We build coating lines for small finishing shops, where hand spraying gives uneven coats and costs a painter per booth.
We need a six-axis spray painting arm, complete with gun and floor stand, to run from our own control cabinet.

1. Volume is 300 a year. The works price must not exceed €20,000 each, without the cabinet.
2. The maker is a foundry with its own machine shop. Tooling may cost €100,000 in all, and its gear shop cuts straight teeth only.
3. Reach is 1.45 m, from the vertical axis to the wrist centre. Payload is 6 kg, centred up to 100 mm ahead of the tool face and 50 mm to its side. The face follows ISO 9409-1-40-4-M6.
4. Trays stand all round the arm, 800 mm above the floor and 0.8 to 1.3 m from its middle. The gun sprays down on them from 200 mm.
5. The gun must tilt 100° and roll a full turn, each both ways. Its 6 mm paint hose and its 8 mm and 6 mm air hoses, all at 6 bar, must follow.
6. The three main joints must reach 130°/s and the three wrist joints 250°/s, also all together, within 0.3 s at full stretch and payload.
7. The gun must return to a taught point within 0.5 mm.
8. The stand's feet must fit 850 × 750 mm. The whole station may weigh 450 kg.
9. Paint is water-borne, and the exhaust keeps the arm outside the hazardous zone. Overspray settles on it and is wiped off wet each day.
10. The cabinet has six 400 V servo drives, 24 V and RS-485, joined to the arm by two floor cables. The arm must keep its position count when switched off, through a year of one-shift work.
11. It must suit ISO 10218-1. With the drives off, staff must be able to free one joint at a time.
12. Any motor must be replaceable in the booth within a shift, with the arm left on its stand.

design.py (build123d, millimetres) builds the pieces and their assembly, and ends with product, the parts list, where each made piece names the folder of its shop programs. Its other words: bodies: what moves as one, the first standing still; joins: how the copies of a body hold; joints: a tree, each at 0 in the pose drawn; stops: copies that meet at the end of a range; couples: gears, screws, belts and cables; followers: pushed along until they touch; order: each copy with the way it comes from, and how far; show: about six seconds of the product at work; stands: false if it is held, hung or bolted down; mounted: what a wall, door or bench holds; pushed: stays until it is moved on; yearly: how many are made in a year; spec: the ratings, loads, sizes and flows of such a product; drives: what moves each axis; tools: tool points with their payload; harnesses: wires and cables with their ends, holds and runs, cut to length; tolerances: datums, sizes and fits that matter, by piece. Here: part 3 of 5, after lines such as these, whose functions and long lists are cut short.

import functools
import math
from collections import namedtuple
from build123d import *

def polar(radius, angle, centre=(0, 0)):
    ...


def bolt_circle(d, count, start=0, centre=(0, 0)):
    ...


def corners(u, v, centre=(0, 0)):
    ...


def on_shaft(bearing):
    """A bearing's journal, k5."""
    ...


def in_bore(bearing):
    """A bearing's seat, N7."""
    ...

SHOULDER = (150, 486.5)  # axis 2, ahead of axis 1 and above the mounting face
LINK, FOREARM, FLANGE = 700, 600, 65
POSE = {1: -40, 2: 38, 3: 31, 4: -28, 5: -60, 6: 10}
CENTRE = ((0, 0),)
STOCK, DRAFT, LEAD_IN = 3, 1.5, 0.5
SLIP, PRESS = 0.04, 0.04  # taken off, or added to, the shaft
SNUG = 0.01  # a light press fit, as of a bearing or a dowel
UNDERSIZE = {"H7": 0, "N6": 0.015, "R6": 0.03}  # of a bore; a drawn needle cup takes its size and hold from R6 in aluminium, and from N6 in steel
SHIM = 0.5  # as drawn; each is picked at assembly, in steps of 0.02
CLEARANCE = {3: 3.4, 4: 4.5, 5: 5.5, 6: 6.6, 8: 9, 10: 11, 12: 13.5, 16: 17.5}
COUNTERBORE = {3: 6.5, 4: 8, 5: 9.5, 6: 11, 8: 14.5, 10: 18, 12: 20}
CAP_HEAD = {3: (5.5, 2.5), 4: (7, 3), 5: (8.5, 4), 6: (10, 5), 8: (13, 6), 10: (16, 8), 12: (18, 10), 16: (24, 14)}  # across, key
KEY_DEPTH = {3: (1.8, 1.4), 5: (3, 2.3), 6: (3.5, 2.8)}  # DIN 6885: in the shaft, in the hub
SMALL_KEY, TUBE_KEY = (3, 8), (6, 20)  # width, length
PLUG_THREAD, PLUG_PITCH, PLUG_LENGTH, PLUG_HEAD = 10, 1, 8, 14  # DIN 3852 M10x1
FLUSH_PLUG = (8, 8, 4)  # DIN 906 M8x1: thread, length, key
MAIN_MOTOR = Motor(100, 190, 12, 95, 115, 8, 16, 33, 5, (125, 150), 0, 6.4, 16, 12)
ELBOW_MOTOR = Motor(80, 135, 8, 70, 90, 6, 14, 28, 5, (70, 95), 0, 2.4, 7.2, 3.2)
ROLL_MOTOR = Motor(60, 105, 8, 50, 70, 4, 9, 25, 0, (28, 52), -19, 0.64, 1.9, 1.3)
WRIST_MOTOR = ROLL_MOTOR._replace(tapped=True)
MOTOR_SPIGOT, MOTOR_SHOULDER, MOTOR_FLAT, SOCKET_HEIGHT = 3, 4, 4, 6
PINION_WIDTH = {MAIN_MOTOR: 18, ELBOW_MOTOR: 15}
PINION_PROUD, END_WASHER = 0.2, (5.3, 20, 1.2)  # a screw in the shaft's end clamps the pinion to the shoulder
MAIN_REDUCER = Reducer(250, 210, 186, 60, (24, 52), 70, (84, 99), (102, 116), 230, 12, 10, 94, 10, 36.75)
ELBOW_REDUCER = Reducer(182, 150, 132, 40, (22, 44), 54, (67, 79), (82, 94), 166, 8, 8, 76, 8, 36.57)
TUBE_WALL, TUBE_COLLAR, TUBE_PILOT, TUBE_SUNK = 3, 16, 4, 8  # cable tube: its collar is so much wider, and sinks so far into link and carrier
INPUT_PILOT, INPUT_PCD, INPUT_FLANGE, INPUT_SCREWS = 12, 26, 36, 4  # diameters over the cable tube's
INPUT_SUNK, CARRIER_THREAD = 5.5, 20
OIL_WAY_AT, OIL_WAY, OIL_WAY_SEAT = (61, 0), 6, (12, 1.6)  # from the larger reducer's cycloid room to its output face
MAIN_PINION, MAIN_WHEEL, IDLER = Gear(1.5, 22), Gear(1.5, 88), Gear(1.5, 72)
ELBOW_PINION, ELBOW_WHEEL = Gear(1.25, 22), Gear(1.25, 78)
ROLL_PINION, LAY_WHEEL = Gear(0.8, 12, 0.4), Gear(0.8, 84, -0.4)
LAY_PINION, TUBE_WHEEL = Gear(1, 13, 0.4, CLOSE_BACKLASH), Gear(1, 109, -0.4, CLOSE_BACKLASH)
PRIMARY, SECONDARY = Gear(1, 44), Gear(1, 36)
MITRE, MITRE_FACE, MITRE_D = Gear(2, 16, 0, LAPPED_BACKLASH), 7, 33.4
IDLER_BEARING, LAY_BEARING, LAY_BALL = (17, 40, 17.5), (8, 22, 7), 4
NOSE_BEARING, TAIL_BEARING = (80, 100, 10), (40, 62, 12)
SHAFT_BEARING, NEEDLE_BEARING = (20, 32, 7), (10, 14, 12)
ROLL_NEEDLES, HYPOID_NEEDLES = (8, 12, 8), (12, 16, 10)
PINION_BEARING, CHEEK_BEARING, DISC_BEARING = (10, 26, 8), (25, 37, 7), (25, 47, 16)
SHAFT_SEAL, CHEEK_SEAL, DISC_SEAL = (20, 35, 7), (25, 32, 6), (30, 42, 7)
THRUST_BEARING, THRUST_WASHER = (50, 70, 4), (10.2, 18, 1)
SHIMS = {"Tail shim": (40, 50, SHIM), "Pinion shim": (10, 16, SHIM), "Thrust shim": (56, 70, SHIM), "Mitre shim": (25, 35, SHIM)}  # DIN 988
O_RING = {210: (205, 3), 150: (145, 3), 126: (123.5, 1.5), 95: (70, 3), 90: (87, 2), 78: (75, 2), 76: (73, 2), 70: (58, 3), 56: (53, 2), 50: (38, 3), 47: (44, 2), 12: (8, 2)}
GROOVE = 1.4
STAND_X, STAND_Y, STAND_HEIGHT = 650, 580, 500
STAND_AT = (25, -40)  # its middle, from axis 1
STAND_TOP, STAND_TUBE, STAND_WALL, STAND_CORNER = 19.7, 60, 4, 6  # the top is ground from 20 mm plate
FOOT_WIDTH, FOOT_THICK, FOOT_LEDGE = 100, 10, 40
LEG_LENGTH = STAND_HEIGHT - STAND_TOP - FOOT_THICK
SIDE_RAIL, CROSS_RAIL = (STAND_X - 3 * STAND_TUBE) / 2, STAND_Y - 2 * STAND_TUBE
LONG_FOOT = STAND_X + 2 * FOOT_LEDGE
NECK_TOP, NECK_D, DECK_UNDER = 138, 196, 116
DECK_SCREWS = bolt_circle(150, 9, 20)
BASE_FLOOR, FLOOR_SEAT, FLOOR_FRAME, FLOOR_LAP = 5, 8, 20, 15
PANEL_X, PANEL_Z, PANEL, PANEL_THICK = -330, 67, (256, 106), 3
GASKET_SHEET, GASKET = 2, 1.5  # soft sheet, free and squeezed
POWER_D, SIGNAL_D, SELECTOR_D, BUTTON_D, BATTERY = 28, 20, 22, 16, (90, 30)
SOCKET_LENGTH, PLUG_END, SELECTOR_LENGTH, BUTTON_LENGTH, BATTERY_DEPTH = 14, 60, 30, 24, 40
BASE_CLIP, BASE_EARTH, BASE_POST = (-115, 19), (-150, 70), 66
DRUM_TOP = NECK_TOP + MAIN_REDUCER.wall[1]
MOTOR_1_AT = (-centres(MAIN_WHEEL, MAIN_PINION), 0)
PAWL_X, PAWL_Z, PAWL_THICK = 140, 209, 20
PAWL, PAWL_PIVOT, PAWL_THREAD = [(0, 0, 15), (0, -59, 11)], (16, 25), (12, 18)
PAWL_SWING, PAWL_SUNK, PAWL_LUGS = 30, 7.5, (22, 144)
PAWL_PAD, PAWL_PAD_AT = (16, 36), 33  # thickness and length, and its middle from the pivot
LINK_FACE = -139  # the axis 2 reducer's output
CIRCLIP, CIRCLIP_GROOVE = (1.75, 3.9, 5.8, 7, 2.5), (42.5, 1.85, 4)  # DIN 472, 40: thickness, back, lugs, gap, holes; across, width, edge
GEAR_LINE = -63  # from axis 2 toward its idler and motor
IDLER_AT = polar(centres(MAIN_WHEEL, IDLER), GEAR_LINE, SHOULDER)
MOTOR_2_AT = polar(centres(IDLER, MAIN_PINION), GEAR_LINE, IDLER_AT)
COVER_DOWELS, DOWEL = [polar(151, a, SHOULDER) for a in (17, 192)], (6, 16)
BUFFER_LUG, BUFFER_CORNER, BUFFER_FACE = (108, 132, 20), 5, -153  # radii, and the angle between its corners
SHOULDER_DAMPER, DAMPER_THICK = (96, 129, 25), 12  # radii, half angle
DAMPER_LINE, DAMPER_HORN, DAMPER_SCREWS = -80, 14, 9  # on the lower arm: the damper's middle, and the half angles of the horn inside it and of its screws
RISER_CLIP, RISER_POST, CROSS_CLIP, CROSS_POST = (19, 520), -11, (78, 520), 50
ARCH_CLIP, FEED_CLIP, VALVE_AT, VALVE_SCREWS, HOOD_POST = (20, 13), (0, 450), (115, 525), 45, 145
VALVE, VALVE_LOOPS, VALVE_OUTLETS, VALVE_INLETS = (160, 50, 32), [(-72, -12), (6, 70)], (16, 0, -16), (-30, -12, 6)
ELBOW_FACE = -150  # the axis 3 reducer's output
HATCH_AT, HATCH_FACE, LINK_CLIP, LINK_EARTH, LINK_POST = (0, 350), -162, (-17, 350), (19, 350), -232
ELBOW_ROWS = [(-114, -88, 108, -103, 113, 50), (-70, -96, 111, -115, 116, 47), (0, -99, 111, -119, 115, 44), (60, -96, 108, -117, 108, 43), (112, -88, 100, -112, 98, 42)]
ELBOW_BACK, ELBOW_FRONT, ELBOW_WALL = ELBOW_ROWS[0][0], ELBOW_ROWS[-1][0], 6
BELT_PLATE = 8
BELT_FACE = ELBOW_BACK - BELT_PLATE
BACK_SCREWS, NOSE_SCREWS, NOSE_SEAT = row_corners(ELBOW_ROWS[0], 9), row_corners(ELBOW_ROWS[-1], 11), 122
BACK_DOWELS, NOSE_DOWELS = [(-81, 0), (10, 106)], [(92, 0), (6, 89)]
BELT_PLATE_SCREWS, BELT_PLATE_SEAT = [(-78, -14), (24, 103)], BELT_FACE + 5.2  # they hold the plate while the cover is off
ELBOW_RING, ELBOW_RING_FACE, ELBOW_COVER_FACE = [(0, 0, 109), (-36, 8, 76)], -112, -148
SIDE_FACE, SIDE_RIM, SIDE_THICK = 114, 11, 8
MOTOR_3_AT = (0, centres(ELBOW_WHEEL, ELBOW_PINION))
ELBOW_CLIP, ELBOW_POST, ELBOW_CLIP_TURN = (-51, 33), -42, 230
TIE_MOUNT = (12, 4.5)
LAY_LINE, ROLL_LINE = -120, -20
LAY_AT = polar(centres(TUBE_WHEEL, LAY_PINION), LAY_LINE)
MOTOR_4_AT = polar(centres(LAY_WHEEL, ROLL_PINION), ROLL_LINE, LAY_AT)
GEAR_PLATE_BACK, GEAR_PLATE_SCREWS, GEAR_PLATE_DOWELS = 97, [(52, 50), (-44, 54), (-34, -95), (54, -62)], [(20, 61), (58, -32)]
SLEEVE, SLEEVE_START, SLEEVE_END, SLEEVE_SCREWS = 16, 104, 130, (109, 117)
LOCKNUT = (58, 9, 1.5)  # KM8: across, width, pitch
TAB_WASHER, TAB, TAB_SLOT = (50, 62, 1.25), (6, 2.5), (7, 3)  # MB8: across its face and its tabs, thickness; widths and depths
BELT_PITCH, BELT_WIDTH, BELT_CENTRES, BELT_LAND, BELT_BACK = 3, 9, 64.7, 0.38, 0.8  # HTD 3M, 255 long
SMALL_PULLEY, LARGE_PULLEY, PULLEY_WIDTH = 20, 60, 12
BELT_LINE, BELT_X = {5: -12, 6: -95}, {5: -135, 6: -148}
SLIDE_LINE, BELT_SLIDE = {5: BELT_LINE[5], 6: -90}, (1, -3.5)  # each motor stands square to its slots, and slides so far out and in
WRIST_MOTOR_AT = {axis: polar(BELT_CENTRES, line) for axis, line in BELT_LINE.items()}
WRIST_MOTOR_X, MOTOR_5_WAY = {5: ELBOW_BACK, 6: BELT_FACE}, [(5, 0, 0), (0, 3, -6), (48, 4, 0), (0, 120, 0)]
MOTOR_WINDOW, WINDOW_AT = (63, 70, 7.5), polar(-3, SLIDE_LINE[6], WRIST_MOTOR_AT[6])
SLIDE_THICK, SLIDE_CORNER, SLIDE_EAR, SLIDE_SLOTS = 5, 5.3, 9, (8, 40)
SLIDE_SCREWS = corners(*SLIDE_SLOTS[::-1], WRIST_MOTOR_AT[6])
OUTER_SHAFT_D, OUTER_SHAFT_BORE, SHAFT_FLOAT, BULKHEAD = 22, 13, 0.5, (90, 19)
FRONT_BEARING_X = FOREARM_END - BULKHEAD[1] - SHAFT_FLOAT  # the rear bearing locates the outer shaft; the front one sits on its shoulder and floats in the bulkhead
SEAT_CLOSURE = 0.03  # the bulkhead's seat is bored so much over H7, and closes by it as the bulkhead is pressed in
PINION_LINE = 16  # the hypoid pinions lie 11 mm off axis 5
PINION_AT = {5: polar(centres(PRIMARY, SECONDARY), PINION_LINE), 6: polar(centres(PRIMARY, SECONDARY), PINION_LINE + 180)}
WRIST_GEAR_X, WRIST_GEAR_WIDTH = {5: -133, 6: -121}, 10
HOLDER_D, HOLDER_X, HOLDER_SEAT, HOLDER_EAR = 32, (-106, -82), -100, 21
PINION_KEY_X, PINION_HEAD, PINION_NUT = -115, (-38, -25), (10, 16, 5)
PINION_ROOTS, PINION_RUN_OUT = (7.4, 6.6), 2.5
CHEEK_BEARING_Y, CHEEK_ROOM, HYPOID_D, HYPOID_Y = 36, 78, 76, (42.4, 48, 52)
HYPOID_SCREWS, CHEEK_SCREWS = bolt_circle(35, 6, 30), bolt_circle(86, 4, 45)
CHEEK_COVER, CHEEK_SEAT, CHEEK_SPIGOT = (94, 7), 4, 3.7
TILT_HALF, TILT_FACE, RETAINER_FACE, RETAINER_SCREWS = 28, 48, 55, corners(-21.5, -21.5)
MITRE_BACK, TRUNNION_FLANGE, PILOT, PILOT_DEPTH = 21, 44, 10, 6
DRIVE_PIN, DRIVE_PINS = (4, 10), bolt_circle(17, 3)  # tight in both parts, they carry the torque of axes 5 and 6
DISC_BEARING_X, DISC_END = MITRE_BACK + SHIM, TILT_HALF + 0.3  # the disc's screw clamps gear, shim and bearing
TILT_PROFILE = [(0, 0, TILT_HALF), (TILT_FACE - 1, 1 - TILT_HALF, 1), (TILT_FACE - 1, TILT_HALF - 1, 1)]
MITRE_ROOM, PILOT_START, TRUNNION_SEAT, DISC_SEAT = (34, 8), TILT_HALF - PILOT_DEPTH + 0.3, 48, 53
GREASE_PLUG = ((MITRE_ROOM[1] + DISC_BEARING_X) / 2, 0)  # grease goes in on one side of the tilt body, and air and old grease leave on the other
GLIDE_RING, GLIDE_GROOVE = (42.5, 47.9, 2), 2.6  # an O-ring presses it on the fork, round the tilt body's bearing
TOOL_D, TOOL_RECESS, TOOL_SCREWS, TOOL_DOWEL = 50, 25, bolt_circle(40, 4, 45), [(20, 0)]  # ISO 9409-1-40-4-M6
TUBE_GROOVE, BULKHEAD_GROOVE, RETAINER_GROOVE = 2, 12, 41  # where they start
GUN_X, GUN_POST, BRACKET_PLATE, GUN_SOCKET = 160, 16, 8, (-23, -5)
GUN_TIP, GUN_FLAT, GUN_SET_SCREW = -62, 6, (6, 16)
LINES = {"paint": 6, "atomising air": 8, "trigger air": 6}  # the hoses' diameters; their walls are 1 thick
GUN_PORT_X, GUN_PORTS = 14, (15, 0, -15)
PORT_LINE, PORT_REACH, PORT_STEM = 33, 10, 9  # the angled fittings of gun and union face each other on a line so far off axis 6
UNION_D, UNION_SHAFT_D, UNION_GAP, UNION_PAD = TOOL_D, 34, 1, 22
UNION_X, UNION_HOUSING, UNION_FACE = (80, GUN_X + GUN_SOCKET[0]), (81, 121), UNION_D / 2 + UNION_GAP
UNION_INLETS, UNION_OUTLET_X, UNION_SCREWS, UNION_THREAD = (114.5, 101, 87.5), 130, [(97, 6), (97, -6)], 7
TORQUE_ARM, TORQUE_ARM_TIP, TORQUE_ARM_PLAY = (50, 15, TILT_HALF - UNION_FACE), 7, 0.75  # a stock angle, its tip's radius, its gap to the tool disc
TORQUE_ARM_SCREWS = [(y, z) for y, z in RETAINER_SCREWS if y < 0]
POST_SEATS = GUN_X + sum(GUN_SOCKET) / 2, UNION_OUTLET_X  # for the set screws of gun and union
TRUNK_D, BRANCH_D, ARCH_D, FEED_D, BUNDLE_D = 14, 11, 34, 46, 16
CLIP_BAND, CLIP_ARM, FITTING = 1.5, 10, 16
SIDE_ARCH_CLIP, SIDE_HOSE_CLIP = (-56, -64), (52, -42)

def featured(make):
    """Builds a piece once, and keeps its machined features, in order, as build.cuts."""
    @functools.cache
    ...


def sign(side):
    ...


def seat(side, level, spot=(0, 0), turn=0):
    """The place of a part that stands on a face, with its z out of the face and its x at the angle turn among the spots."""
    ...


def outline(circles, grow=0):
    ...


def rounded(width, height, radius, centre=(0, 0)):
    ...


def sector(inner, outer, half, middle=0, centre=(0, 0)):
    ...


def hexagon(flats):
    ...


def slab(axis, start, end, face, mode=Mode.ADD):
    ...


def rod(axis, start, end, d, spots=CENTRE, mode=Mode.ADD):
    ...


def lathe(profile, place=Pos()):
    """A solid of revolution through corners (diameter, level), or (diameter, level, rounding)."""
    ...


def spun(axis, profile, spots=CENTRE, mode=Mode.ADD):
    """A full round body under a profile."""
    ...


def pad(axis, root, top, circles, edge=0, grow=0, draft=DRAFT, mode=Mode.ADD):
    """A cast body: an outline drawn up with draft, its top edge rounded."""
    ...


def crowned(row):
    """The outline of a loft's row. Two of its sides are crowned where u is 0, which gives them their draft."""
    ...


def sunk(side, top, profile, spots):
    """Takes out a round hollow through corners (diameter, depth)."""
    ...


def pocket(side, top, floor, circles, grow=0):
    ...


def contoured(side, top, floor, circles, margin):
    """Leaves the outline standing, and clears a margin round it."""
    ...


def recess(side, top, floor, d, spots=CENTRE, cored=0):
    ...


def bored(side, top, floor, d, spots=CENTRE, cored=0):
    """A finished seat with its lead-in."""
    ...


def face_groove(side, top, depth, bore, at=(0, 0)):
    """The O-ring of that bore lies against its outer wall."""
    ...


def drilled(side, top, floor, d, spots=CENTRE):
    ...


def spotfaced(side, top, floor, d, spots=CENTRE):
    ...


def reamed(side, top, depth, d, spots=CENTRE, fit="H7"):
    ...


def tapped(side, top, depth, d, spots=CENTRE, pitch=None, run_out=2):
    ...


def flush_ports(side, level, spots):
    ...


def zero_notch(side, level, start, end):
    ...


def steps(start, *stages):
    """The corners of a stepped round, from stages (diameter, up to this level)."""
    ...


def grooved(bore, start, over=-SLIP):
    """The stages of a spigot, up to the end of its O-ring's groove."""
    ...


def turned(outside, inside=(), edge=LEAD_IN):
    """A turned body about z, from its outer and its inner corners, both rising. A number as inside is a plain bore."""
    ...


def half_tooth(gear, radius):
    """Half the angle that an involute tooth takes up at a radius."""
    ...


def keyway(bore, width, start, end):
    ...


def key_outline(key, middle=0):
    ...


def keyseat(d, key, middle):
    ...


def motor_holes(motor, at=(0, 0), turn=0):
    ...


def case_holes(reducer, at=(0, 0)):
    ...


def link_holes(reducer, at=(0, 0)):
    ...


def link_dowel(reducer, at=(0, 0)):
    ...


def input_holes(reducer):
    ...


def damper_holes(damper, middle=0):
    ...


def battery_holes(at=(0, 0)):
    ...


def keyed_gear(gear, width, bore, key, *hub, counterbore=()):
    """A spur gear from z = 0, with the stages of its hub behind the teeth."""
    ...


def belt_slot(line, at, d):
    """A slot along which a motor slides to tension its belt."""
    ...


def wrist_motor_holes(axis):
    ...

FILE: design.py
@featured
def make_belt_plate():
    with BuildPart() as plate:
        slab("X", BELT_FACE, ELBOW_BACK, outline(crowned(ELBOW_ROWS[0])))
        bored("+X", ELBOW_BACK, ELBOW_BACK - SHAFT_BEARING[2], in_bore(SHAFT_BEARING))
        recess("+X", ELBOW_BACK - SHAFT_BEARING[2], BELT_FACE - 0.5, SHAFT_BEARING[1] - 4)
        pocket("+X", ELBOW_BACK, BELT_FACE - 0.5, belt_slot(SLIDE_LINE[5], WRIST_MOTOR_AT[5], WRIST_MOTOR.spigot + 0.2))
        for spot in wrist_motor_holes(5):
            pocket("+X", ELBOW_BACK, BELT_FACE - 0.5, belt_slot(SLIDE_LINE[5], spot, CLEARANCE[4]))
        pocket("+X", ELBOW_BACK, BELT_FACE - 0.5, rounded(*MOTOR_WINDOW, WINDOW_AT))
        tapped("-X", BELT_FACE, BELT_PLATE + 2, 5, SLIDE_SCREWS)
        spotfaced("+X", ELBOW_BACK, BELT_FACE - 0.5, CLEARANCE[6], BACK_SCREWS)
        spotfaced("+X", ELBOW_BACK, BELT_FACE - 0.5, DOWEL[0] + 0.2, BACK_DOWELS)
        spotfaced("-X", BELT_FACE, BELT_PLATE_SEAT, COUNTERBORE[5], BELT_PLATE_SCREWS)
        spotfaced("+X", ELBOW_BACK, BELT_PLATE_SEAT - 0.5, CLEARANCE[5], BELT_PLATE_SCREWS)
    return plate.part


@featured
def make_motor_slide():
    """It carries motor 6 over the belt plate's window; +x points away from the shafts."""
    a, b, c, d = [(*spot, SLIDE_CORNER) for spot in motor_holes(WRIST_MOTOR)]
    ears = [(*spot, SLIDE_EAR) for spot in corners(*SLIDE_SLOTS, (-sum(BELT_SLIDE) / 2, 0))]
    with BuildPart() as slide:
        slab("Z", 0, SLIDE_THICK, outline([a, *ears[:2], b, c, *ears[2:], d]))
        rod("Z", 0, SLIDE_THICK, WRIST_MOTOR.spigot + 0.2, mode=Mode.SUBTRACT)
        for spot in corners(*SLIDE_SLOTS):
            slab("Z", 0, SLIDE_THICK, outline(belt_slot(180, spot, CLEARANCE[5])), Mode.SUBTRACT)
        drilled("+Z", SLIDE_THICK, -1, CLEARANCE[4], motor_holes(WRIST_MOTOR))
    return slide.part


def shaft_keys(axis):
    """Where a primary shaft's keys lie: under its pulley and under its gear."""
    return BELT_X[axis] + PULLEY_WIDTH / 2, FOREARM + WRIST_GEAR_X[axis] + WRIST_GEAR_WIDTH / 2


@featured
def make_outer_shaft():
    journal, end = on_shaft(SHAFT_BEARING), FOREARM + WRIST_GEAR_X[5] + WRIST_GEAR_WIDTH
    cup, length = NEEDLE_BEARING[1] - UNDERSIZE["N6"], NEEDLE_BEARING[2]
    bore = steps(BELT_X[5], (cup, BELT_X[5] + length), (OUTER_SHAFT_BORE, end - length), (cup, end))
    with BuildPart() as shaft:
        turned(steps(BELT_X[5], (journal, ELBOW_BACK), (OUTER_SHAFT_D, FRONT_BEARING_X), (journal, end)), bore, 0.3)
        for middle in shaft_keys(5):
            keyseat(SHAFT_BEARING[0], SMALL_KEY, middle)
    return shaft.part


@featured
def make_inner_shaft():
    with BuildPart() as shaft:
        turned(steps(BELT_X[6], (NEEDLE_BEARING[0], FOREARM + WRIST_GEAR_X[6] + WRIST_GEAR_WIDTH)), edge=0.3)
        for middle in shaft_keys(6):
            keyseat(NEEDLE_BEARING[0], SMALL_KEY, middle)
    return shaft.part


@featured
def make_bulkhead():
    d, length = BULKHEAD
    bore = steps(0, (SHAFT_BEARING[1] + SEAT_CLOSURE, SHAFT_BEARING[2]), (SHAFT_BEARING[1] - 4, length - SHAFT_SEAL[2]), (SHAFT_SEAL[1], length))
    with BuildPart() as disc:
        turned(steps(0, *grooved(d, BULKHEAD_GROOVE, 2 * PRESS), (d + 2 * PRESS, length)), bore)
    return disc.part


# ======== Wrist

@featured
def make_outer_shaft_gear():
    return keyed_gear(PRIMARY, WRIST_GEAR_WIDTH, SHAFT_BEARING[0] - PRESS / 2, SMALL_KEY[0])


@featured
def make_inner_shaft_gear():
    return keyed_gear(PRIMARY, WRIST_GEAR_WIDTH, NEEDLE_BEARING[0] - PRESS / 2, SMALL_KEY[0], (18, WRIST_GEAR_X[6] - WRIST_GEAR_X[5] - 0.1))


def input_gear(axis):
    """The pinion's nut clamps this hub, both inner rings, their spacer and the shim; in the longer gear the nut lies sunk."""
    length, sunk_by = (level - WRIST_GEAR_X[axis] for level in (HOLDER_X[0], WRIST_GEAR_X[6]))
    return keyed_gear(SECONDARY, WRIST_GEAR_WIDTH, PINION_BEARING[0], SMALL_KEY[0], (30, length - 1), (15, length), counterbore=[(24, sunk_by)] * bool(sunk_by))


@featured
def make_tilt_input_gear():
    return input_gear(5)


@featured
def make_disc_input_gear():
    return input_gear(6)


@featured
def make_pinion_holder():
    start, end = HOLDER_X
    bore, width = in_bore(PINION_BEARING), PINION_BEARING[2]
    with BuildPart() as holder:
        turned(steps(start, (2 * HOLDER_EAR + 11, HOLDER_SEAT), (HOLDER_D - SLIP / 2, end)), steps(start, (bore, start + width), (PINION_BEARING[1] - 4, end - width), (bore, end)))
        contoured("-Z", start, HOLDER_SEAT + 0.5, [(0, -HOLDER_EAR, 4.5), (0.5, 0, 18), (0, HOLDER_EAR, 4.5), (-0.5, 0, 18)], 11)
        drilled("-Z", start, HOLDER_SEAT + 0.5, CLEARANCE[4], bolt_circle(2 * HOLDER_EAR, 2, 90))
    return holder.part


@featured
def make_pinion_spacer():
    """It is faced to suit its holder and bearings, and so sets their preload."""
    bore, _, width = PINION_BEARING
    with BuildPart() as spacer:
        turned(steps(HOLDER_X[0] + width, (bore + 4, HOLDER_X[1] - width)), bore + 0.1, 0.3)
    return spacer.part


@featured
def make_wheel_shim():
    """It sets the hypoid pair's backlash."""
    with BuildPart() as shim:
        rod("Z", 0, SHIM, TRUNNION_FLANGE)
        rod("Z", 0, SHIM, CHEEK_BEARING[0] + 0.5, mode=Mode.SUBTRACT)
        rod("Z", 0, SHIM, CLEARANCE[4], HYPOID_SCREWS, Mode.SUBTRACT)
    return shim.part


def drive_socket(side):
    """Takes the pilot and the drive pins of a trunnion or of the tool disc."""
    bored(side, TILT_HALF, TILT_HALF - PILOT_DEPTH, PILOT)
    reamed(side, TILT_HALF, DRIVE_PIN[1] / 2 + 0.5, DRIVE_PIN[0], DRIVE_PINS)


@featured
def make_trunnion():
    """A cone of 20 degrees leads its journal through bearing and seal."""
    journal, _, width = CHEEK_BEARING
    shoulder, flange, end = CHEEK_BEARING_Y + width, HYPOID_Y[1] - SHIM, HYPOID_Y[2]
    nose = [*steps(PILOT_START, (PILOT - SLIP, TILT_HALF)), (journal - 2.2, TILT_HALF)]
    outside = steps(TILT_HALF + 3, (on_shaft(CHEEK_BEARING), shoulder), (journal + 3, shoulder + 0.5), (TRUNNION_FLANGE, flange), (journal - SLIP, end))
    with BuildPart() as trunnion:
        turned(nose + outside, steps(PILOT_START, (CLEARANCE[6], TRUNNION_SEAT), (COUNTERBORE[6], end)), 0.3)
        reamed("-Z", TILT_HALF, DRIVE_PIN[1] / 2, DRIVE_PIN[0], DRIVE_PINS)
        tapped("+Z", flange, 6, 4, HYPOID_SCREWS)
    return trunnion.part


@featured
def make_tilt_body():
    with BuildPart() as body:
        slab("Y", -TILT_HALF, TILT_HALF, outline(TILT_PROFILE))
        drive_socket("+Y")
        tapped("+Y", TILT_HALF - PILOT_DEPTH, 13, 6)
        bored("-Y", -TILT_HALF, -MITRE_BACK, in_bore(CHEEK_BEARING))
        recess("-Y", -MITRE_BACK, -MITRE_ROOM[1], MITRE_ROOM[0])
        bored("+X", TILT_FACE, DISC_BEARING_X, in_bore(DISC_BEARING))
        recess("+X", DISC_BEARING_X, MITRE_ROOM[1], MITRE_ROOM[0] + 3)
        tapped("+X", TILT_FACE, 11, 4, RETAINER_SCREWS)
        face_groove("-Y", -TILT_HALF, GLIDE_GROOVE, DISC_BEARING[1])
        for side in ("+Z", "-Z"):
            flush_ports(side, sign(side) * TILT_HALF, [GREASE_PLUG])
    return body.part


@featured
def make_glide_ring():
    """A face seal: it keeps paint and wash from the tilt body's bearing, and the grease in."""
    bore, d, thickness = GLIDE_RING
    with BuildPart() as ring:
        rod("Z", 0, thickness, d)
        rod("Z", 0, thickness, bore, mode=Mode.SUBTRACT)
    return ring.part


def mitre_point(height, across=0):
    """A point of the mitre gear's back cone, so far above the pitch cone; the apex is the origin."""
    pitch, slant = MITRE.module * MITRE.teeth / 2, math.sqrt(0.5)
    return Vector(pitch + height * slant, across, pitch - height * slant)


def mitre_gap():
    """One flank of a tooth gap at the large end, from root to beyond the tip, as (height, half width)."""
    unrolled = MITRE._replace(teeth=MITRE.teeth * math.sqrt(2))
    pitch = unrolled.module * unrolled.teeth / 2
    flank = [polar(r, 180 / unrolled.teeth - half_tooth(unrolled, r)) for r in [pitch + k * MITRE.module for k in (-1.15, -0.65, 0.2, 1.1)]]
    return [(u - pitch, v) for u, v in flank]


@featured
def make_mitre_gear():
    tip, root = mitre_point(MITRE.module), mitre_point(-1.4 * MITRE.module)
    small = 1 - MITRE_FACE / mitre_point(0).length
    with BuildPart() as gear:
        rim = steps(MITRE_D / 2 * tip.Z / tip.X, (MITRE_D, tip.X + tip.Z - MITRE_D / 2))  # it passes the shoulder of its bearing
        outside = [(2 * small * tip.X, small * tip.Z), *rim, *steps(root.Z, (2 * root.X, MITRE_BACK), (on_shaft(CHEEK_BEARING), TILT_HALF))]
        turned(outside, [(2 * small * tip.X - 1, small * tip.Z), (2 * small * root.X - 1, small * root.Z), *steps(small * root.Z, (5, TILT_HALF))], 0.3)
        with BuildLine() as gap:
            flanks = [[mitre_point(h, way * w) for h, w in mitre_gap()] for way in (1, -1)]
            for flank in flanks:
                ThreePointArc(*flank[1:])
            Polyline(flanks[0][1], flanks[0][0], flanks[1][0], flanks[1][1])
            Line(flanks[0][-1], flanks[1][-1])
        cutter = Solid.make_loft([gap.wire().transform_geometry(Matrix([[f, 0, 0, 0], [0, f, 0, 0], [0, 0, f, 0]])) for f in (small - 0.08, 1.05)], True)
        add([Rot(0, 0, (k + 0.5) * 360 / MITRE.teeth) * cutter for k in range(MITRE.teeth)], mode=Mode.SUBTRACT)
        drive_socket("+Z")
        tapped("+Z", TILT_HALF - PILOT_DEPTH, 11.5, 6)
    return gear.part


@featured
def make_bearing_retainer():
    start = DISC_BEARING_X + DISC_BEARING[2]
    with BuildPart() as ring:
        outside = steps(start, *grooved(DISC_BEARING[1], RETAINER_GROOVE), (DISC_BEARING[1] - SLIP, TILT_FACE), (77, RETAINER_FACE))
        turned(outside, steps(start, (DISC_SEAL[1] - 2, RETAINER_FACE - DISC_SEAL[2]), (DISC_SEAL[1], RETAINER_FACE)))
        contoured("+Z", RETAINER_FACE, TILT_FACE - 0.5, rounded(2 * TILT_HALF - 2, 2 * TILT_HALF - 2, 5), 13)
        drilled("+Z", RETAINER_FACE, TILT_FACE - 0.5, CLEARANCE[4], RETAINER_SCREWS)
        for angle in (0, 90):  # for axes 5 and 6
            zero_notch("+Z", RETAINER_FACE, polar(TILT_HALF - 2, angle), polar(TILT_HALF + 2, angle))
    return ring.part


@featured
def make_tool_disc():
    """Its face is to ISO 9409-1-40-4-M6."""
    with BuildPart() as disc:
        outside = steps(PILOT_START, (PILOT - SLIP, DISC_END), (on_shaft(DISC_BEARING), DISC_BEARING_X + DISC_BEARING[2]), (DISC_SEAL[0], RETAINER_FACE + 1), (TOOL_D, FLANGE))
        turned(outside, steps(PILOT_START, (CLEARANCE[6], DISC_SEAT), (COUNTERBORE[6], FLANGE - 5), (TOOL_RECESS, FLANGE)))
        reamed("-Z", DISC_END, DRIVE_PIN[1] / 2, DRIVE_PIN[0], DRIVE_PINS)
        tapped("+Z", FLANGE, 11, 6, TOOL_SCREWS)
        reamed("+Z", FLANGE, 10, DOWEL[0], TOOL_DOWEL)
        zero_notch("+Z", FLANGE, (0, TOOL_D / 2 - 1), (0, TOOL_D / 2 + 3))
    return disc.part


@featured
def make_cheek_cover():
    d, height = CHEEK_COVER
    with BuildPart() as cover:
        turned([*steps(-CHEEK_SPIGOT, *grooved(CHEEK_ROOM, -GROOVE * O_RING[CHEEK_ROOM][1]), (d, CHEEK_SEAT)), (d - 24, height)], edge=0.3)
        recess("-Z", -CHEEK_SPIGOT, SLIP + SHIM, THRUST_BEARING[1] + 0.3)  # for the bearing that takes the hypoid wheel's thrust, and its shim
        recess("-Z", SLIP + SHIM, 2, THRUST_BEARING[0] - 2)
        drilled("+Z", height, -0.5, CLEARANCE[3], CHEEK_SCREWS)
        spotfaced("+Z", height, CHEEK_SEAT - 0.5, COUNTERBORE[3], CHEEK_SCREWS)
    return cover.part


@featured
def make_gun_bracket():
    with BuildPart() as bracket:
        turned(steps(-4, (TOOL_RECESS - SLIP, 0), (TOOL_D, BRACKET_PLATE), (GUN_POST + 6, UNION_X[0] - FLANGE), (GUN_POST - SLIP, GUN_X - FLANGE + GUN_SOCKET[1] - 1)))
        drilled("-Z", 0, BRACKET_PLATE + 1, CLEARANCE[6], TOOL_SCREWS)
        reamed("-Z", 0, BRACKET_PLATE + 1, DOWEL[0], TOOL_DOWEL)
        spotfaced("-X", -GUN_POST / 2, -GUN_FLAT, CLEARANCE[6], [(0, x - FLANGE) for x in POST_SEATS])  # the set screws' seats
    return bracket.part


@featured
def make_torque_arm():
    """It holds the union's housing to the tilt body, and its thin leg gives with the post's run-out. Its heel is the z axis."""
    (leg, foot, wall), half, tip = TORQUE_ARM, TILT_HALF - 1, TORQUE_ARM_TIP
    holes = [(x - RETAINER_FACE, z) for x, z in UNION_SCREWS]
    with BuildPart() as arm:
        with BuildSketch(Plane.XY.offset(-half)):
            Polygon((0, 0), (leg, 0), (leg, wall), (wall, wall), (wall, foot), (0, foot), align=None)
        extrude(amount=2 * half)
        taper = [(*holes[0], tip), (-2 * wall, half - wall, 2 * wall), (-2 * wall, wall - half, 2 * wall), (*holes[1], tip)]
        contoured("+Y", foot, -0.5, taper, 18)  # it clears the fork at both ends of axis 5
        spotfaced("+Y", wall, -0.5, CLEARANCE[4], holes)
        recess("-X", 0, wall + 0.5, TOOL_D + 2 * TORQUE_ARM_PLAY, [(TILT_HALF, 0)])
        drilled("-X", 0, wall + 0.5, CLEARANCE[4], [(y + TILT_HALF, z) for y, z in TORQUE_ARM_SCREWS])
    return arm.part


# ======== Bought parts ========

@functools.cache
def make_screw(standard, d, length):
    across, key = CAP_HEAD[d]
    with BuildPart() as screw:
        rod("Z", -length, 0, d)
        if standard == "ISO4017":
            slab("Z", 0, 0.625 * d, hexagon(1.5 * d))
        elif standard == "ISO4026":
            slab("Z", -d / 2, 0, hexagon(d / 2), Mode.SUBTRACT)
        elif standard == "ISO7380":
            spun("Z", [(1.75 * d, 0), (1.75 * d, 0.1 * d), (1.4 * d, 0.35 * d), (0.8 * d, 0.55 * d)])
            slab("Z", 0.2 * d, d, hexagon(key - 1), Mode.SUBTRACT)
        else:
            rod("Z", 0, d, across)
            slab("Z", d / 2, d, hexagon(key), Mode.SUBTRACT)
    return screw.part


@functools.cache
def make_ring(bore, d, width):
    """A washer, spacer, pin or bearing ring that stands on z = 0."""
    with BuildPart() as ring:
        turned(steps(0, (d, width)), bore or (), 0.3)
    return ring.part


def make_pin(d, length):
    """Ground to m6."""
    return make_ring(0, d + SNUG, length)


def make_shim(name):
    bore, d, thickness = SHIMS[name]
    return make_ring(bore + 0.1, d, thickness)


def make_needle_bearing(size):
    bore, d, width = size
    return make_ring(bore + SLIP, d, width)


def make_bearing_ring(size, outer):
    bore, d, width = size
    track = bore + 0.47 * (d - bore)
    with BuildPart() as ring:
        turned(steps(0, (d if outer else track, width)), track + 0.1 if outer else bore, 0.3)
        if size == LAY_BEARING:  # its balls locate the outer ring; their row is a bead on the inner ring
            with Locations((0, 0, width / 2)):
                Torus(track / 2, (LAY_BALL + 0.1 * outer) / 2, mode=Mode.SUBTRACT if outer else Mode.ADD)
    return ring.part

@functools.cache
def make_seal(size):
    """A lip seal as it sits in its bore and on its shaft, open toward +z."""
    shaft, d, width = size
    lip = shaft + 0.3 * (d - shaft)
    with BuildPart() as seal:
        add(lathe([(lip - 1, 0), (d, 0), (d, width), (d - 3, width), (d - 3, 1.5), (lip + 1, 1.5), (lip + 1, width - 0.5), (lip - 1, width - 0.5), (shaft, 0.75 * width), (shaft, 0.65 * width)]))
    return seal.part


@functools.cache
def make_o_ring(bore):
    inside, cord = O_RING[bore]
    with BuildPart() as ring:
        Torus((inside + cord) / 2, cord / 2)
    return ring.part


@functools.cache
def make_nut(d, flats, height):
    with BuildPart() as nut:
        slab("Z", 0, height, hexagon(flats))
        rod("Z", 0, height, d, mode=Mode.SUBTRACT)
    return nut.part


@functools.cache
def make_cap(size):
    d, depth = size
    with BuildPart() as cap:
        spun("Z", [(d - 2, -depth), (d, 1 - depth), (d, 0, 1)])
        rod("Z", -depth, -2.5, d - 6, mode=Mode.SUBTRACT)
    return cap.part


@functools.cache
def make_key(key):
    width, length = key
    with BuildPart() as bar:
        with BuildSketch():
            SlotOverall(length, width)
        extrude(amount=width)
        chamfer(bar.edges().filter_by(Axis.Z, reverse=True), width / 20)
    return bar.part


@functools.cache
def make_oil_plug():
    with BuildPart() as plug:
        turned(steps(-PLUG_LENGTH, (PLUG_THREAD, 0), (PLUG_HEAD, 3)))
        slab("Z", -2, 3, hexagon(5), Mode.SUBTRACT)
    return plug.part


@functools.cache
def make_flush_plug():  # its thread's taper is left out
    d, length, key = FLUSH_PLUG
    with BuildPart() as plug:
        turned(steps(-length, (d, 0)))
        slab("Z", -key, 0, hexagon(key), Mode.SUBTRACT)
    return plug.part


def make_circlip():
    """As it sits in its groove; it thins toward its lugs."""
    (thickness, back, lug, gap, hole), outer = CIRCLIP, CIRCLIP_GROOVE[0] / 2
    eye = outer - lug + hole
    turn = math.degrees(math.asin((gap / 2 + hole) / eye))
    with BuildPart() as ring:
        with BuildSketch():
            Circle(outer)
            with Locations((0.2 * back, 0)):
                Circle(outer - 0.8 * back, mode=Mode.SUBTRACT)
            add(sector(outer - lug, outer - 1, 1.5 * turn))
            Rectangle(outer, gap, align=(Align.MIN, Align.CENTER), mode=Mode.SUBTRACT)
            with Locations(polar(eye, turn), polar(eye, -turn)):
                Circle(hole / 2, mode=Mode.SUBTRACT)
        extrude(amount=thickness)
    return ring.part


def make_shoulder_screw():
    d, length = PAWL_PIVOT
    with BuildPart() as screw:
        turned(steps(-PAWL_THREAD[1], (PAWL_THREAD[0], 0), (d - SLIP, length), (24, length + 11)))
        slab("Z", length + 5, length + 11, hexagon(8), Mode.SUBTRACT)
    return screw.part


def make_locknut():
    d, width, _ = LOCKNUT
    with BuildPart() as nut:
        turned([(d, 0), (d, width - 3), (TAB_WASHER[0], width)], TAIL_BEARING[0])
        with PolarLocations(d / 2, 4):
            Box(2 * TAB[1], TAB[0], 2 * width, mode=Mode.SUBTRACT)
    return nut.part


def make_tab_washer():
    """Its inner tab lies in the tube's slot, and one of the outer ones is bent down into the nut's."""
    bore, (face, d, thick), (width, depth) = TAIL_BEARING[0], TAB_WASHER, TAB
    bent = LOCKNUT[0] / 2 - depth + thick
    with BuildPart() as washer:
        add(lathe([(bore + 0.2, 0), (face, 0), (d, -2.5), (d, thick - 2.5), (face, thick), (bore + 0.2, thick)]))
        with PolarLocations(d / 2, 13, 180):
            Box(d - face - 1, width + 1, 8, mode=Mode.SUBTRACT)
        slab("X", bent, d, outline(rounded(2 * width, 8, 1)), Mode.SUBTRACT)
        slab("Z", -6, 0, outline(rounded(thick, width - 0.4, 0.2, (bent - 0.4, 0))))
        slab("Z", 0, thick, outline(rounded(2 * depth, width, 0.5, (bore / 2, 0))))
    return washer.part


@functools.cache
def make_motor_case(motor):
    """Flange at z = 0, then stator, brake and the resolver's cap; the power and resolver sockets look along +x."""
    cap = motor.sockets[1] + 14
    with BuildPart() as case:
        slab("Z", -max(cap, 0.8 * motor.length), 0, outline(rounded(motor.square, motor.square, motor.square / 9)))
        spun("-Z", [(0.9 * motor.square, cap), (0.9 * motor.square, motor.length, 4)])
        rod("Z", 0, MOTOR_SPIGOT, motor.spigot - SLIP)
        for level, size in zip(motor.sockets, ((12, 17), (10, 16))):
            slab("X", 0, motor.square / 2 + SOCKET_HEIGHT, outline(rounded(*size, 1, (motor.offset, -level))))
        if not motor.tapped:
            rod("Z", -motor.length, -motor.flange, 2.75 * motor.screw, motor_holes(motor), Mode.SUBTRACT)
        rod("Z", -motor.flange - 2, 0, motor.screw if motor.tapped else CLEARANCE[motor.screw], motor_holes(motor), Mode.SUBTRACT)
        spun("Z", rotor_steps(motor, 0.1), mode=Mode.SUBTRACT)
    return case.part


def rotor_steps(motor, gap=0):
    magnets = (motor.shaft + gap, -0.55 * motor.length - gap), (0.45 * motor.square + gap, -0.15 * motor.length + gap)
    return steps(8 - motor.length - gap, *magnets, (motor.shaft + 4 + gap, MOTOR_SHOULDER), (motor.shaft - SLIP / 2 + gap, motor.reach))


@functools.cache
def make_motor_rotor(motor):
    with BuildPart() as rotor:
        spun("Z", rotor_steps(motor))
        if motor.key:
            width = PINION_WIDTH[motor]
            slab("X", 0, motor.shaft / 2 + motor.key - KEY_DEPTH[motor.key][0], outline(key_outline((motor.key, width - 2), motor.reach - width / 2)))
            rod("Z", motor.reach - 12.5, motor.reach, 5, mode=Mode.SUBTRACT)
        else:
            slab("Z", MOTOR_SHOULDER + 0.5, motor.reach, outline(rounded(4, 8, 1, (MOTOR_FLAT + 2, 0))), Mode.SUBTRACT)
    return rotor.part


def case_grooves(r):
    """Where the O-rings' grooves start; the larger reducer can be mounted by either spigot."""
    return [r.flange[0] - 8] + [r.flange[1] + 4] * (r is MAIN_REDUCER)


@functools.cache
def make_reducer_case(r):
    front, *rear = (grooved(r.spigot, start) for start in case_grooves(r))
    outside = steps(4, *front, (r.spigot - SLIP, r.flange[0]), (r.d - SLIP, r.flange[1]), *sum(rear, ()), (r.spigot - SLIP, r.length - 4))
    with BuildPart() as case:
        turned(outside, carrier_steps(r, 0.1))
        rod("Z", *r.flange, CLEARANCE[r.screw], case_holes(r), Mode.SUBTRACT)
    return case.part


def carrier_steps(r, gap=0):
    end = 4 * bool(gap)
    return steps(end, (r.carrier + gap, r.flange[0] - gap), (r.carrier + 8 + gap, r.flange[1] + gap), (r.carrier + gap, r.length - end))


def carrier_threads(r):
    return [(r.screw, link_holes(r))] + [(12, DECK_SCREWS)] * (r is MAIN_REDUCER)


@functools.cache
def make_reducer_carrier(r):
    planet = (r.carrier - r.tube - INPUT_PILOT) / 2 - 3
    with BuildPart() as carrier:
        turned(carrier_steps(r), steps(0, (r.tube + TUBE_COLLAR, TUBE_SUNK), (r.tube + 1, r.length - 20.1), (r.tube + INPUT_PILOT + 6.1, r.length - 9.9), (r.tube + INPUT_PILOT + 0.1, r.length)))
        rod("Z", r.length, r.gear[0] - 8, planet, bolt_circle(r.tube + INPUT_PILOT + planet + 0.4, 3))  # the three spur gears
        for d, spots in carrier_threads(r):
            rod("Z", 0, CARRIER_THREAD, d, spots, Mode.SUBTRACT)
        reamed("-Z", 0, DOWEL[1] / 2 + 1, DOWEL[0] + SLIP / 2, link_dowel(r))
        if r is MAIN_REDUCER:
            spun("Z", steps(0, OIL_WAY_SEAT, (OIL_WAY, r.flange[0] + 2 * OIL_WAY)), [OIL_WAY_AT], Mode.SUBTRACT)
            rod("X", OIL_WAY_AT[0], r.d / 2, OIL_WAY - 1, [(0, r.flange[0] + OIL_WAY)], Mode.SUBTRACT)
    return carrier.part


@functools.cache
def make_reducer_input(r):
    pilot = r.tube + INPUT_PILOT
    with BuildPart() as hub:
        turned(steps(r.length - 20, (pilot + 6, r.length - 10), (pilot, r.gear[0] - 7), (r.tube + INPUT_FLANGE, r.gear[0]), (pilot - SLIP, r.gear[0] + 8)), r.tube + 2)
        rod("Z", r.gear[0] - 7, r.gear[0], 5, input_holes(r), Mode.SUBTRACT)
    return hub.part


def pitch_radius(teeth):
    return teeth * BELT_PITCH / (2 * math.pi)


def pulley_screw(teeth, bore):
    """The side of a pulley that its set screw is on, the radius at which it bears, and its length."""
    return ("+Y", bore / 2, 8) if teeth == LARGE_PULLEY else ("+X", MOTOR_FLAT, 4)


def make_pulley(teeth, bore, hub, level):
    """With a set screw at level. The small ones have flanges and a hub; the large ones have a keyway, and the belt slides onto them from the side."""
    d = 2 * (pitch_radius(teeth) - BELT_LAND)
    with BuildPart() as pulley:
        rod("Z", 0, PULLEY_WIDTH, d)
        rod("Z", 0, PULLEY_WIDTH, 1.9, bolt_circle(d - 0.6, teeth), Mode.SUBTRACT)
        if teeth == SMALL_PULLEY:
            rod("Z", 0, 1, d + 4)
            spun("Z", steps(PULLEY_WIDTH - 1, (d + 4, PULLEY_WIDTH), (bore + 8, PULLEY_WIDTH + hub)))
        rod("Z", 0, PULLEY_WIDTH + hub, bore + SLIP, mode=Mode.SUBTRACT)
        rod(pulley_screw(teeth, bore)[0], 0, d, 4, [(0, level)], Mode.SUBTRACT)
        if teeth == LARGE_PULLEY:
            keyway(bore, SMALL_KEY[0], 0, PULLEY_WIDTH)
    return pulley.part


@functools.cache
def make_belt():
    loop = [(0, 0, pitch_radius(LARGE_PULLEY)), (BELT_CENTRES, 0, pitch_radius(SMALL_PULLEY))]
    edge = (PULLEY_WIDTH - BELT_WIDTH) / 2
    with BuildPart() as belt:
        slab("Z", edge, edge + BELT_WIDTH, outline(loop, BELT_BACK))
        slab("Z", edge, edge + BELT_WIDTH, outline(loop, -BELT_LAND), Mode.SUBTRACT)
    return belt.part


@functools.cache
def make_hypoid_pinion():
    shank = PINION_BEARING[0]
    journals = (shank - SLIP / 2, HOLDER_X[0]), (on_shaft(PINION_BEARING), HOLDER_X[1] + SHIM), (15, HOLDER_X[1] + 5), (HYPOID_NEEDLES[0] - SNUG / 2, PINION_HEAD[0] - PINION_RUN_OUT)
    with BuildPart() as pinion:
        turned([*steps(WRIST_GEAR_X[6] - 6, *journals), *zip(PINION_ROOTS, PINION_HEAD)], edge=0.3)
        keyseat(shank, SMALL_KEY, PINION_KEY_X)
    return pinion.part


@functools.cache
def make_hypoid_wheel():
    teeth, web, end = HYPOID_Y
    with BuildPart() as wheel:
        add(lathe([(CHEEK_BEARING[0], web), (52, web), (54, teeth - (PINION_ROOTS[0] - PINION_ROOTS[1]) / 2), (HYPOID_D, teeth), (HYPOID_D, end), (CHEEK_BEARING[0], end)]))
        rod("Z", web, end, CLEARANCE[4], HYPOID_SCREWS, Mode.SUBTRACT)
    return wheel.part


def make_socket(d):
    with BuildPart() as socket:
        turned(steps(-SOCKET_LENGTH, (d, 0), (d + 8, 3), (d, SOCKET_LENGTH)))
    return socket.part


def make_plug(d):
    with BuildPart() as plug:
        turned([*steps(4, (d + 6, 22), (d + 2, PLUG_END - 14)), (d - 5, PLUG_END)], edge=1)
        rod("Z", 4, SOCKET_LENGTH, d, mode=Mode.SUBTRACT)
        rod("Z", 6, 20, 2, bolt_circle(d + 7, 16), Mode.SUBTRACT)
    return plug.part


def make_panel_nut(d):
    return make_nut(d, d + 4, 4)


def make_button():
    """Its face lies 4 below the rim of its guard."""
    with BuildPart() as button:
        turned(steps(-BUTTON_LENGTH, (BUTTON_D - 3, -SOCKET_LENGTH), (BUTTON_D, 0), (BUTTON_D + 6, 9)))
        rod("Z", 3, 9, BUTTON_D + 2, mode=Mode.SUBTRACT)
        rod("Z", 3, 5, BUTTON_D - 4)
    return button.part


def make_selector():
    with BuildPart() as selector:
        turned(steps(-SELECTOR_LENGTH, (SELECTOR_D - 2, -SOCKET_LENGTH), (SELECTOR_D, 0), (SELECTOR_D + 4, 3), (SELECTOR_D - 6, 5)))
        slab("Z", -8, 5, outline(rounded(2, 8, 0.5)), Mode.SUBTRACT)
    return selector.part


def make_battery_box():
    with BuildPart() as box:
        slab("Z", -BATTERY_DEPTH, 0, outline(rounded(*BATTERY, 3)))
        slab("Z", 0, 3, outline(rounded(BATTERY[0] + 20, BATTERY[1] + 6, 4)))
        rod("Z", 0, 3, CLEARANCE[3], battery_holes(), Mode.SUBTRACT)
    return box.part


@functools.cache
def make_clip(d):
    """A P-clip; its screw is at the origin, and the bundle runs along y."""
    middle = (d / 2 + CLIP_ARM, d / 2 + CLIP_BAND)
    with BuildPart() as clip:
        slab("Z", 0, 2 * CLIP_BAND, outline(rounded(middle[0] + 5, 14, 3, ((middle[0] - 9) / 2, 0))))
        rod("Y", -7.5, 7.5, d + 2 * CLIP_BAND, [middle])
        rod("Y", -7.5, 7.5, d, [middle], Mode.SUBTRACT)
        rod("Z", 0, 2 * CLIP_BAND, CLEARANCE[6], mode=Mode.SUBTRACT)
    return clip.part


def make_tie_mount():
    """The tie passes under its bridge, along y."""
    square, height = TIE_MOUNT
    with BuildPart() as mount:
        slab("Z", 0, height / 3, outline(rounded(square, square, 2)))
        slab("Z", 0, height, outline(rounded(square - 3, 4, 1)))
        slab("Y", -square, square, outline(rounded(5, height / 3, 0.3, (0, height / 2))), Mode.SUBTRACT)
    return mount.part


def fittings(side, root, spots, tubes=LINES.values()):
    """Push-in fittings, each with its hose's end in it."""
    for spot, d in zip(spots, tubes):
        spun(side, steps(root, (d + 6, root + FITTING - 4), (d + 4, root + FITTING)), [spot])
        spun(side, steps(root + 4, (d - 2, root + FITTING)), [spot], Mode.SUBTRACT)


def angled_fittings(side, level):
    """They stand on the left side, at a level along x, and their mouths look that way."""
    rod("Y", GUN_POST, PORT_LINE, PORT_STEM, [(level, z) for z in GUN_PORTS])
    fittings(side, sign(side) * level + PORT_REACH - FITTING, [(PORT_LINE, z) for z in GUN_PORTS])


def make_valve_block():
    length, height, depth = VALVE
    with BuildPart() as block:
        slab("Y", 0, depth, outline(rounded(length, height, 3)))
        fittings("+Z", height / 2, [(x, depth / 2) for loop in VALVE_LOOPS for x in loop], [LINES["trigger air"]] * 4)
        fittings("-Z", height / 2, [(x, depth / 2) for x in VALVE_INLETS])
        fittings("+X", length / 2, [(depth / 2, z) for z in VALVE_OUTLETS])
        rod("X", -length / 2 - 14, -length / 2, 20, [(depth / 2 - 3, way * height / 4) for way in (1, -1)])  # the regulators' knobs
        rod("Y", depth - 12, depth, 6, [ARCH_CLIP], Mode.SUBTRACT)
        rod("Y", 0, depth, CLEARANCE[6], bolt_circle(2 * VALVE_SCREWS, 2), Mode.SUBTRACT)
    return block.part


def make_spray_gun():
    """It sprays along -z, and its socket takes the bracket's post along x."""
    with BuildPart() as gun:
        slab("Z", -26, 24, outline(rounded(46, 44, 5)))
        spun("Z", [(4, GUN_TIP + 6), (20, GUN_TIP + 10), *steps(GUN_TIP + 12, (32, -32), (26, -26))])  # nozzle and air cap
        for way in (1, -1):  # the horns that shape the fan
            pad("Z", GUN_TIP + 13, GUN_TIP, rounded(8, 9, 3, (way * 11, 0)), draft=6)
        spun("Z", [(34, 22), (34, 38, 4), (10, 38), (10, 41), (20, 41), (20, 50, 2)])  # piston and the needle's knob
        spun("X", steps(18, (8, 34), (13, 46)), [(0, 10)])  # fan air valve
        angled_fittings("-X", GUN_PORT_X)
        rod("X", *GUN_SOCKET, GUN_POST, mode=Mode.SUBTRACT)
        rod("Y", -GUN_FLAT - GUN_SET_SCREW[1], 0, GUN_SET_SCREW[0], [(sum(GUN_SOCKET) / 2, 0)], Mode.SUBTRACT)
    return gun.part


def make_union_housing():
    """The fixed part, about x: each inlet opens into a ring channel of its own. The channels, seals and bearings are left out"""
    start, end = UNION_HOUSING
    with BuildPart() as housing:
        rod("X", start, end, UNION_D)
        slab("Y", -UNION_FACE, UNION_FACE, outline(rounded(end - start, UNION_PAD, 3, ((start + end) / 2, 0))))
        fittings("+Y", UNION_FACE, [(x, 0) for x in UNION_INLETS])
        rod("X", start, end, UNION_SHAFT_D, mode=Mode.SUBTRACT)
        rod("Y", -UNION_FACE, UNION_THREAD - UNION_FACE, 4, UNION_SCREWS, Mode.SUBTRACT)
    return housing.part


def make_union_shaft():
    """The turning part: a sleeve for the post, with the outlets on its collar."""
    (start, end), collar = UNION_X, UNION_HOUSING[1] + UNION_GAP
    with BuildPart() as shaft:
        spun("X", steps(start, (UNION_SHAFT_D - SLIP, collar), (UNION_D, end)))
        slab("X", collar, end, outline(rounded(UNION_D / 2, 2 * GUN_PORTS[0] + PORT_STEM + 4, 2, (UNION_D / 4, 0))))
        angled_fittings("+X", UNION_OUTLET_X)
        sunk("-X", start, [(GUN_POST + 2 * LEAD_IN, 0), (GUN_POST, LEAD_IN), (GUN_POST, end - start)], CENTRE)
        rod("Y", -UNION_D / 2, 0, GUN_SET_SCREW[0], [(UNION_OUTLET_X, 0)], Mode.SUBTRACT)
    return shaft.part


# ======== Places ========

BASE = Pos(0, 0, STAND_HEIGHT) * Rot(0, 0, 90)
TURRET = BASE * Rot(0, 0, POSE[1])
LOWER = TURRET * Pos(SHOULDER[0], 0, SHOULDER[1]) * Rot(0, POSE[2], 0)
UPPER = LOWER * Pos(0, 0, LINK) * Rot(0, POSE[3], 0)
FORE = UPPER * Rot(POSE[4], 0, 0)
WRIST = FORE * Pos(FOREARM, 0, 0)
TILT = WRIST * Rot(0, POSE[5], 0)
DISC = TILT * Rot(POSE[6], 0, 0)
CROSS = TILT * Rot(0, POSE[6] - 180 / MITRE.teeth, 0)  # the shaft on axis 5 that drives axis 6
GUN = DISC * Pos(GUN_X, 0, 0)
STAND = BASE * Pos(*STAND_AT, -STAND_HEIGHT)
PLATE = BASE * Pos(PANEL_X - GASKET - PANEL_THICK, 0, PANEL_Z)  # the connector plate's outer face
VALVES = TURRET * Pos(VALVE_AT[0], HOOD_POST, VALVE_AT[1])


def meshed(turn, gear, other, line):
    """How far the other gear, which lies along line, stands turned."""
    return line + 180 + 180 / other.teeth - (turn - line) * gear.teeth / other.teeth


IDLER_TURN = meshed(0, MAIN_WHEEL, IDLER, GEAR_LINE)
LAY_TURN = meshed(POSE[4], TUBE_WHEEL, LAY_PINION, LAY_LINE)
REDUCERS = {1: MAIN_REDUCER, 2: MAIN_REDUCER, 3: ELBOW_REDUCER}
CASE = {1: TURRET * seat("+Z", NECK_TOP), 2: TURRET * seat("+Y", LINK_FACE, SHOULDER), 3: UPPER * seat("+Y", ELBOW_FACE)}
CARRIER = {1: BASE * seat("+Z", NECK_TOP), 2: LOWER * seat("+Y", LINK_FACE), 3: LOWER * seat("+Y", ELBOW_FACE, (0, LINK))}
# Frame, the way the shaft points, the flange's level and spot, and the turns of case and rotor
MOTOR_SEATS = {
    1: (TURRET, "-Z", DRUM_TOP, MOTOR_1_AT, 90, meshed(0, MAIN_WHEEL, MAIN_PINION, 180)),
    2: (TURRET, "-Y", LINK_FACE + MAIN_REDUCER.wall[1], MOTOR_2_AT, 90, meshed(IDLER_TURN, IDLER, MAIN_PINION, GEAR_LINE)),
    3: (UPPER, "-Y", ELBOW_FACE + ELBOW_REDUCER.wall[1], MOTOR_3_AT, 180, meshed(0, ELBOW_WHEEL, ELBOW_PINION, 90)),
    4: (UPPER, "+X", GEAR_PLATE_BACK, MOTOR_4_AT, 90, meshed(LAY_TURN, LAY_WHEEL, ROLL_PINION, ROLL_LINE)),
    5: (UPPER, "-X", WRIST_MOTOR_X[5], WRIST_MOTOR_AT[5], SLIDE_LINE[5] + 90, 0),
    6: (UPPER, "-X", WRIST_MOTOR_X[6], WRIST_MOTOR_AT[6], SLIDE_LINE[6] + 180, 0),
}
MOTORS = {1: MAIN_MOTOR, 2: MAIN_MOTOR, 3: ELBOW_MOTOR, 4: ROLL_MOTOR, 5: WRIST_MOTOR, 6: WRIST_MOTOR}
MOTOR = {axis: frame * seat(side, level, at, turn) for axis, (frame, side, level, at, turn, _) in MOTOR_SEATS.items()}
ROTOR = {axis: frame * seat(side, level, at, turn) for axis, (frame, side, level, at, _, turn) in MOTOR_SEATS.items()}
MOTOR_COPY = {1: "Main motor-1", 2: "Main motor-2", 3: "Elbow motor-1", 4: "Roll motor-1", 5: "Wrist motor-1", 6: "Wrist motor-2"}
MOTOR_WALL = {1: "Gear drum-1", 2: "Shoulder housing-1", 3: "Elbow housing-1", 4: "Gear plate-1"}  # these have oil behind them
SHAFT_END = {axis: ROTOR[axis] * Pos(0, 0, MOTORS[axis].reach + PINION_PROUD) for axis in REDUCERS}
IDLER_SEAT = TURRET * seat("-Y", LINK_FACE + MAIN_REDUCER.gear[1], IDLER_AT, IDLER_TURN)
ELBOW_STOP = UPPER * seat("-Y", ELBOW_COVER_FACE)
LAY = UPPER * seat("+X", 0, LAY_AT, LAY_TURN)
TUBE = FORE * seat("+X", 0)
SHAFT = FORE * seat("+X", 0, turn=PINION_LINE)
HOLDER = {axis: WRIST * seat("+X", 0, at, PINION_LINE) for axis, at in PINION_AT.items()}
PINION = {axis: place * Rot(0, 0, 180 / SECONDARY.teeth) for axis, place in HOLDER.items()}
TRUNNION = {5: TILT * seat("+Y", 0), 6: CROSS * seat("-Y", 0)}
SPINDLE = DISC * seat("+X", 0)

LEG_X, LEG_Y = (STAND_X - STAND_TUBE) / 2, (STAND_Y - STAND_TUBE) / 2
RAIL_Z = FOOT_THICK + STAND_TUBE / 2, FOOT_THICK + LEG_LENGTH - STAND_TUBE / 2
FOOT_X, FOOT_Y = (LONG_FOOT - FOOT_WIDTH) / 2, (CROSS_RAIL + FOOT_WIDTH) / 2
SIDE_TOP = SIDE_FACE + GASKET + SIDE_THICK
FLOOR_FACE = FLOOR_SEAT - GASKET - PANEL_THICK
SQUEEZE = (GASKET_SHEET - GASKET) / 2  # a gasket is drawn free, so far into each face
FLIP = Rot(180, 0, 0)


def up(place, level):
    return place * Pos(0, 0, level)


def seats(frame, side, level, spots):
    return [frame * seat(side, level, spot) for spot in spots]


def pad_place(way):
    """A pad lies along the pawl's flank at each end of its swing."""
    (*_, hub), (_, length, tip) = PAWL
    flank = PAWL_SWING + math.degrees(math.asin((hub - tip) / length))
    return TURRET * seat("+X", PAWL_X, (0, PAWL_Z), way * flank) * Pos(way * (hub + PAWL_PAD[0] / 2), -PAWL_PAD_AT)


DAMPER_SEATS = seats(LOWER, "-Y", BUFFER_FACE, damper_holes(SHOULDER_DAMPER, DAMPER_LINE))
# Pulleys: place, then teeth, bore, hub and the set screw's level
PULLEYS = {
    **{name: (ROTOR[axis] * seat("-Z", WRIST_MOTOR_X[axis] - BELT_X[axis]), SMALL_PULLEY, WRIST_MOTOR.shaft, WRIST_MOTOR_X[axis] - BELT_X[axis] - PULLEY_WIDTH - MOTOR_SHOULDER, level)
       for name, axis, level in (("Motor pulley", 5, 13.5), ("Long motor pulley", 6, 16))},
    "Outer shaft pulley": (up(SHAFT, BELT_X[5]), LARGE_PULLEY, SHAFT_BEARING[0], 0, PULLEY_WIDTH / 2),
    "Inner shaft pulley": (up(SHAFT, BELT_X[6]), LARGE_PULLEY, NEEDLE_BEARING[0], 0, PULLEY_WIDTH / 2),
}


def placed_pulley(name):
    place, *sizes = PULLEYS[name]
    return place * make_pulley(*sizes)


def set_screw_place(name):
    place, teeth, bore, _, level = PULLEYS[name]
    side, radius, length = pulley_screw(teeth, bore)
    return place * seat(side, radius + length, (0, level))


MOTOR_SET_SCREWS = {
    "Roll pinion-1": seats(ROTOR[4], "+X", MOTOR_FLAT + 4, [(0, z - GEAR_PLATE_BACK) for z in SLEEVE_SCREWS]),
    **{f"{name}-1": [set_screw_place(name)] for name in list(PULLEYS)[:2]},
}
# Cable clips: bore, the copy they are screwed to, place
CLIPS = {
    "Trunk clip-1": (TRUNK_D, "Base-1", BASE * seat("-Z", BASE_POST, BASE_CLIP, -90)),
    "Trunk clip-2": (TRUNK_D, "Shoulder housing-1", TURRET * seat("+Y", RISER_POST, RISER_CLIP, 180)),
    "Branch clip-1": (BRANCH_D, "Shoulder housing-1", TURRET * seat("+Y", CROSS_POST, CROSS_CLIP, -110)),
    "Branch clip-2": (BRANCH_D, "Lower arm-1", LOWER * seat("+Y", LINK_POST, LINK_CLIP)),
    "Branch clip-3": (BRANCH_D, "Elbow housing-1", UPPER * seat("+Y", ELBOW_POST, ELBOW_CLIP, ELBOW_CLIP_TURN)),
    "Hose clip-1": (BUNDLE_D, "Side cover-1", UPPER * seat("+Y", SIDE_TOP, SIDE_HOSE_CLIP, 62)),
    "Conduit clip-1": (ARCH_D, "Valve block-1", VALVES * seat("+Y", VALVE[2], ARCH_CLIP, -90)),
    "Conduit clip-2": (ARCH_D, "Side cover-1", UPPER * seat("+Y", SIDE_TOP, SIDE_ARCH_CLIP, 130)),
    "Feed clip-1": (FEED_D, "Motor hood-1", TURRET * seat("+Y", HOOD_POST, FEED_CLIP, -62)),
}
TIE_MOUNTS = [UPPER * seat("-Z", MOTOR_3_AT[1] - ELBOW_MOTOR.square / 2, (-15, 25)), UPPER * seat("-X", -ELBOW_MOTOR.square / 2, (-21, 47), 90)]


def case_screws(axis, side):
    r = REDUCERS[axis]
    return seats(CASE[axis], side, r.flange[side == "+Z"], case_holes(r))


def input_screws(axis):
    return seats(CASE[axis], "+Z", REDUCERS[axis].gear[1] - INPUT_SUNK, input_holes(REDUCERS[axis]))


def motor_screws(axis):
    return seats(MOTOR[axis], "-Z", -MOTORS[axis].flange, motor_holes(MOTORS[axis]))
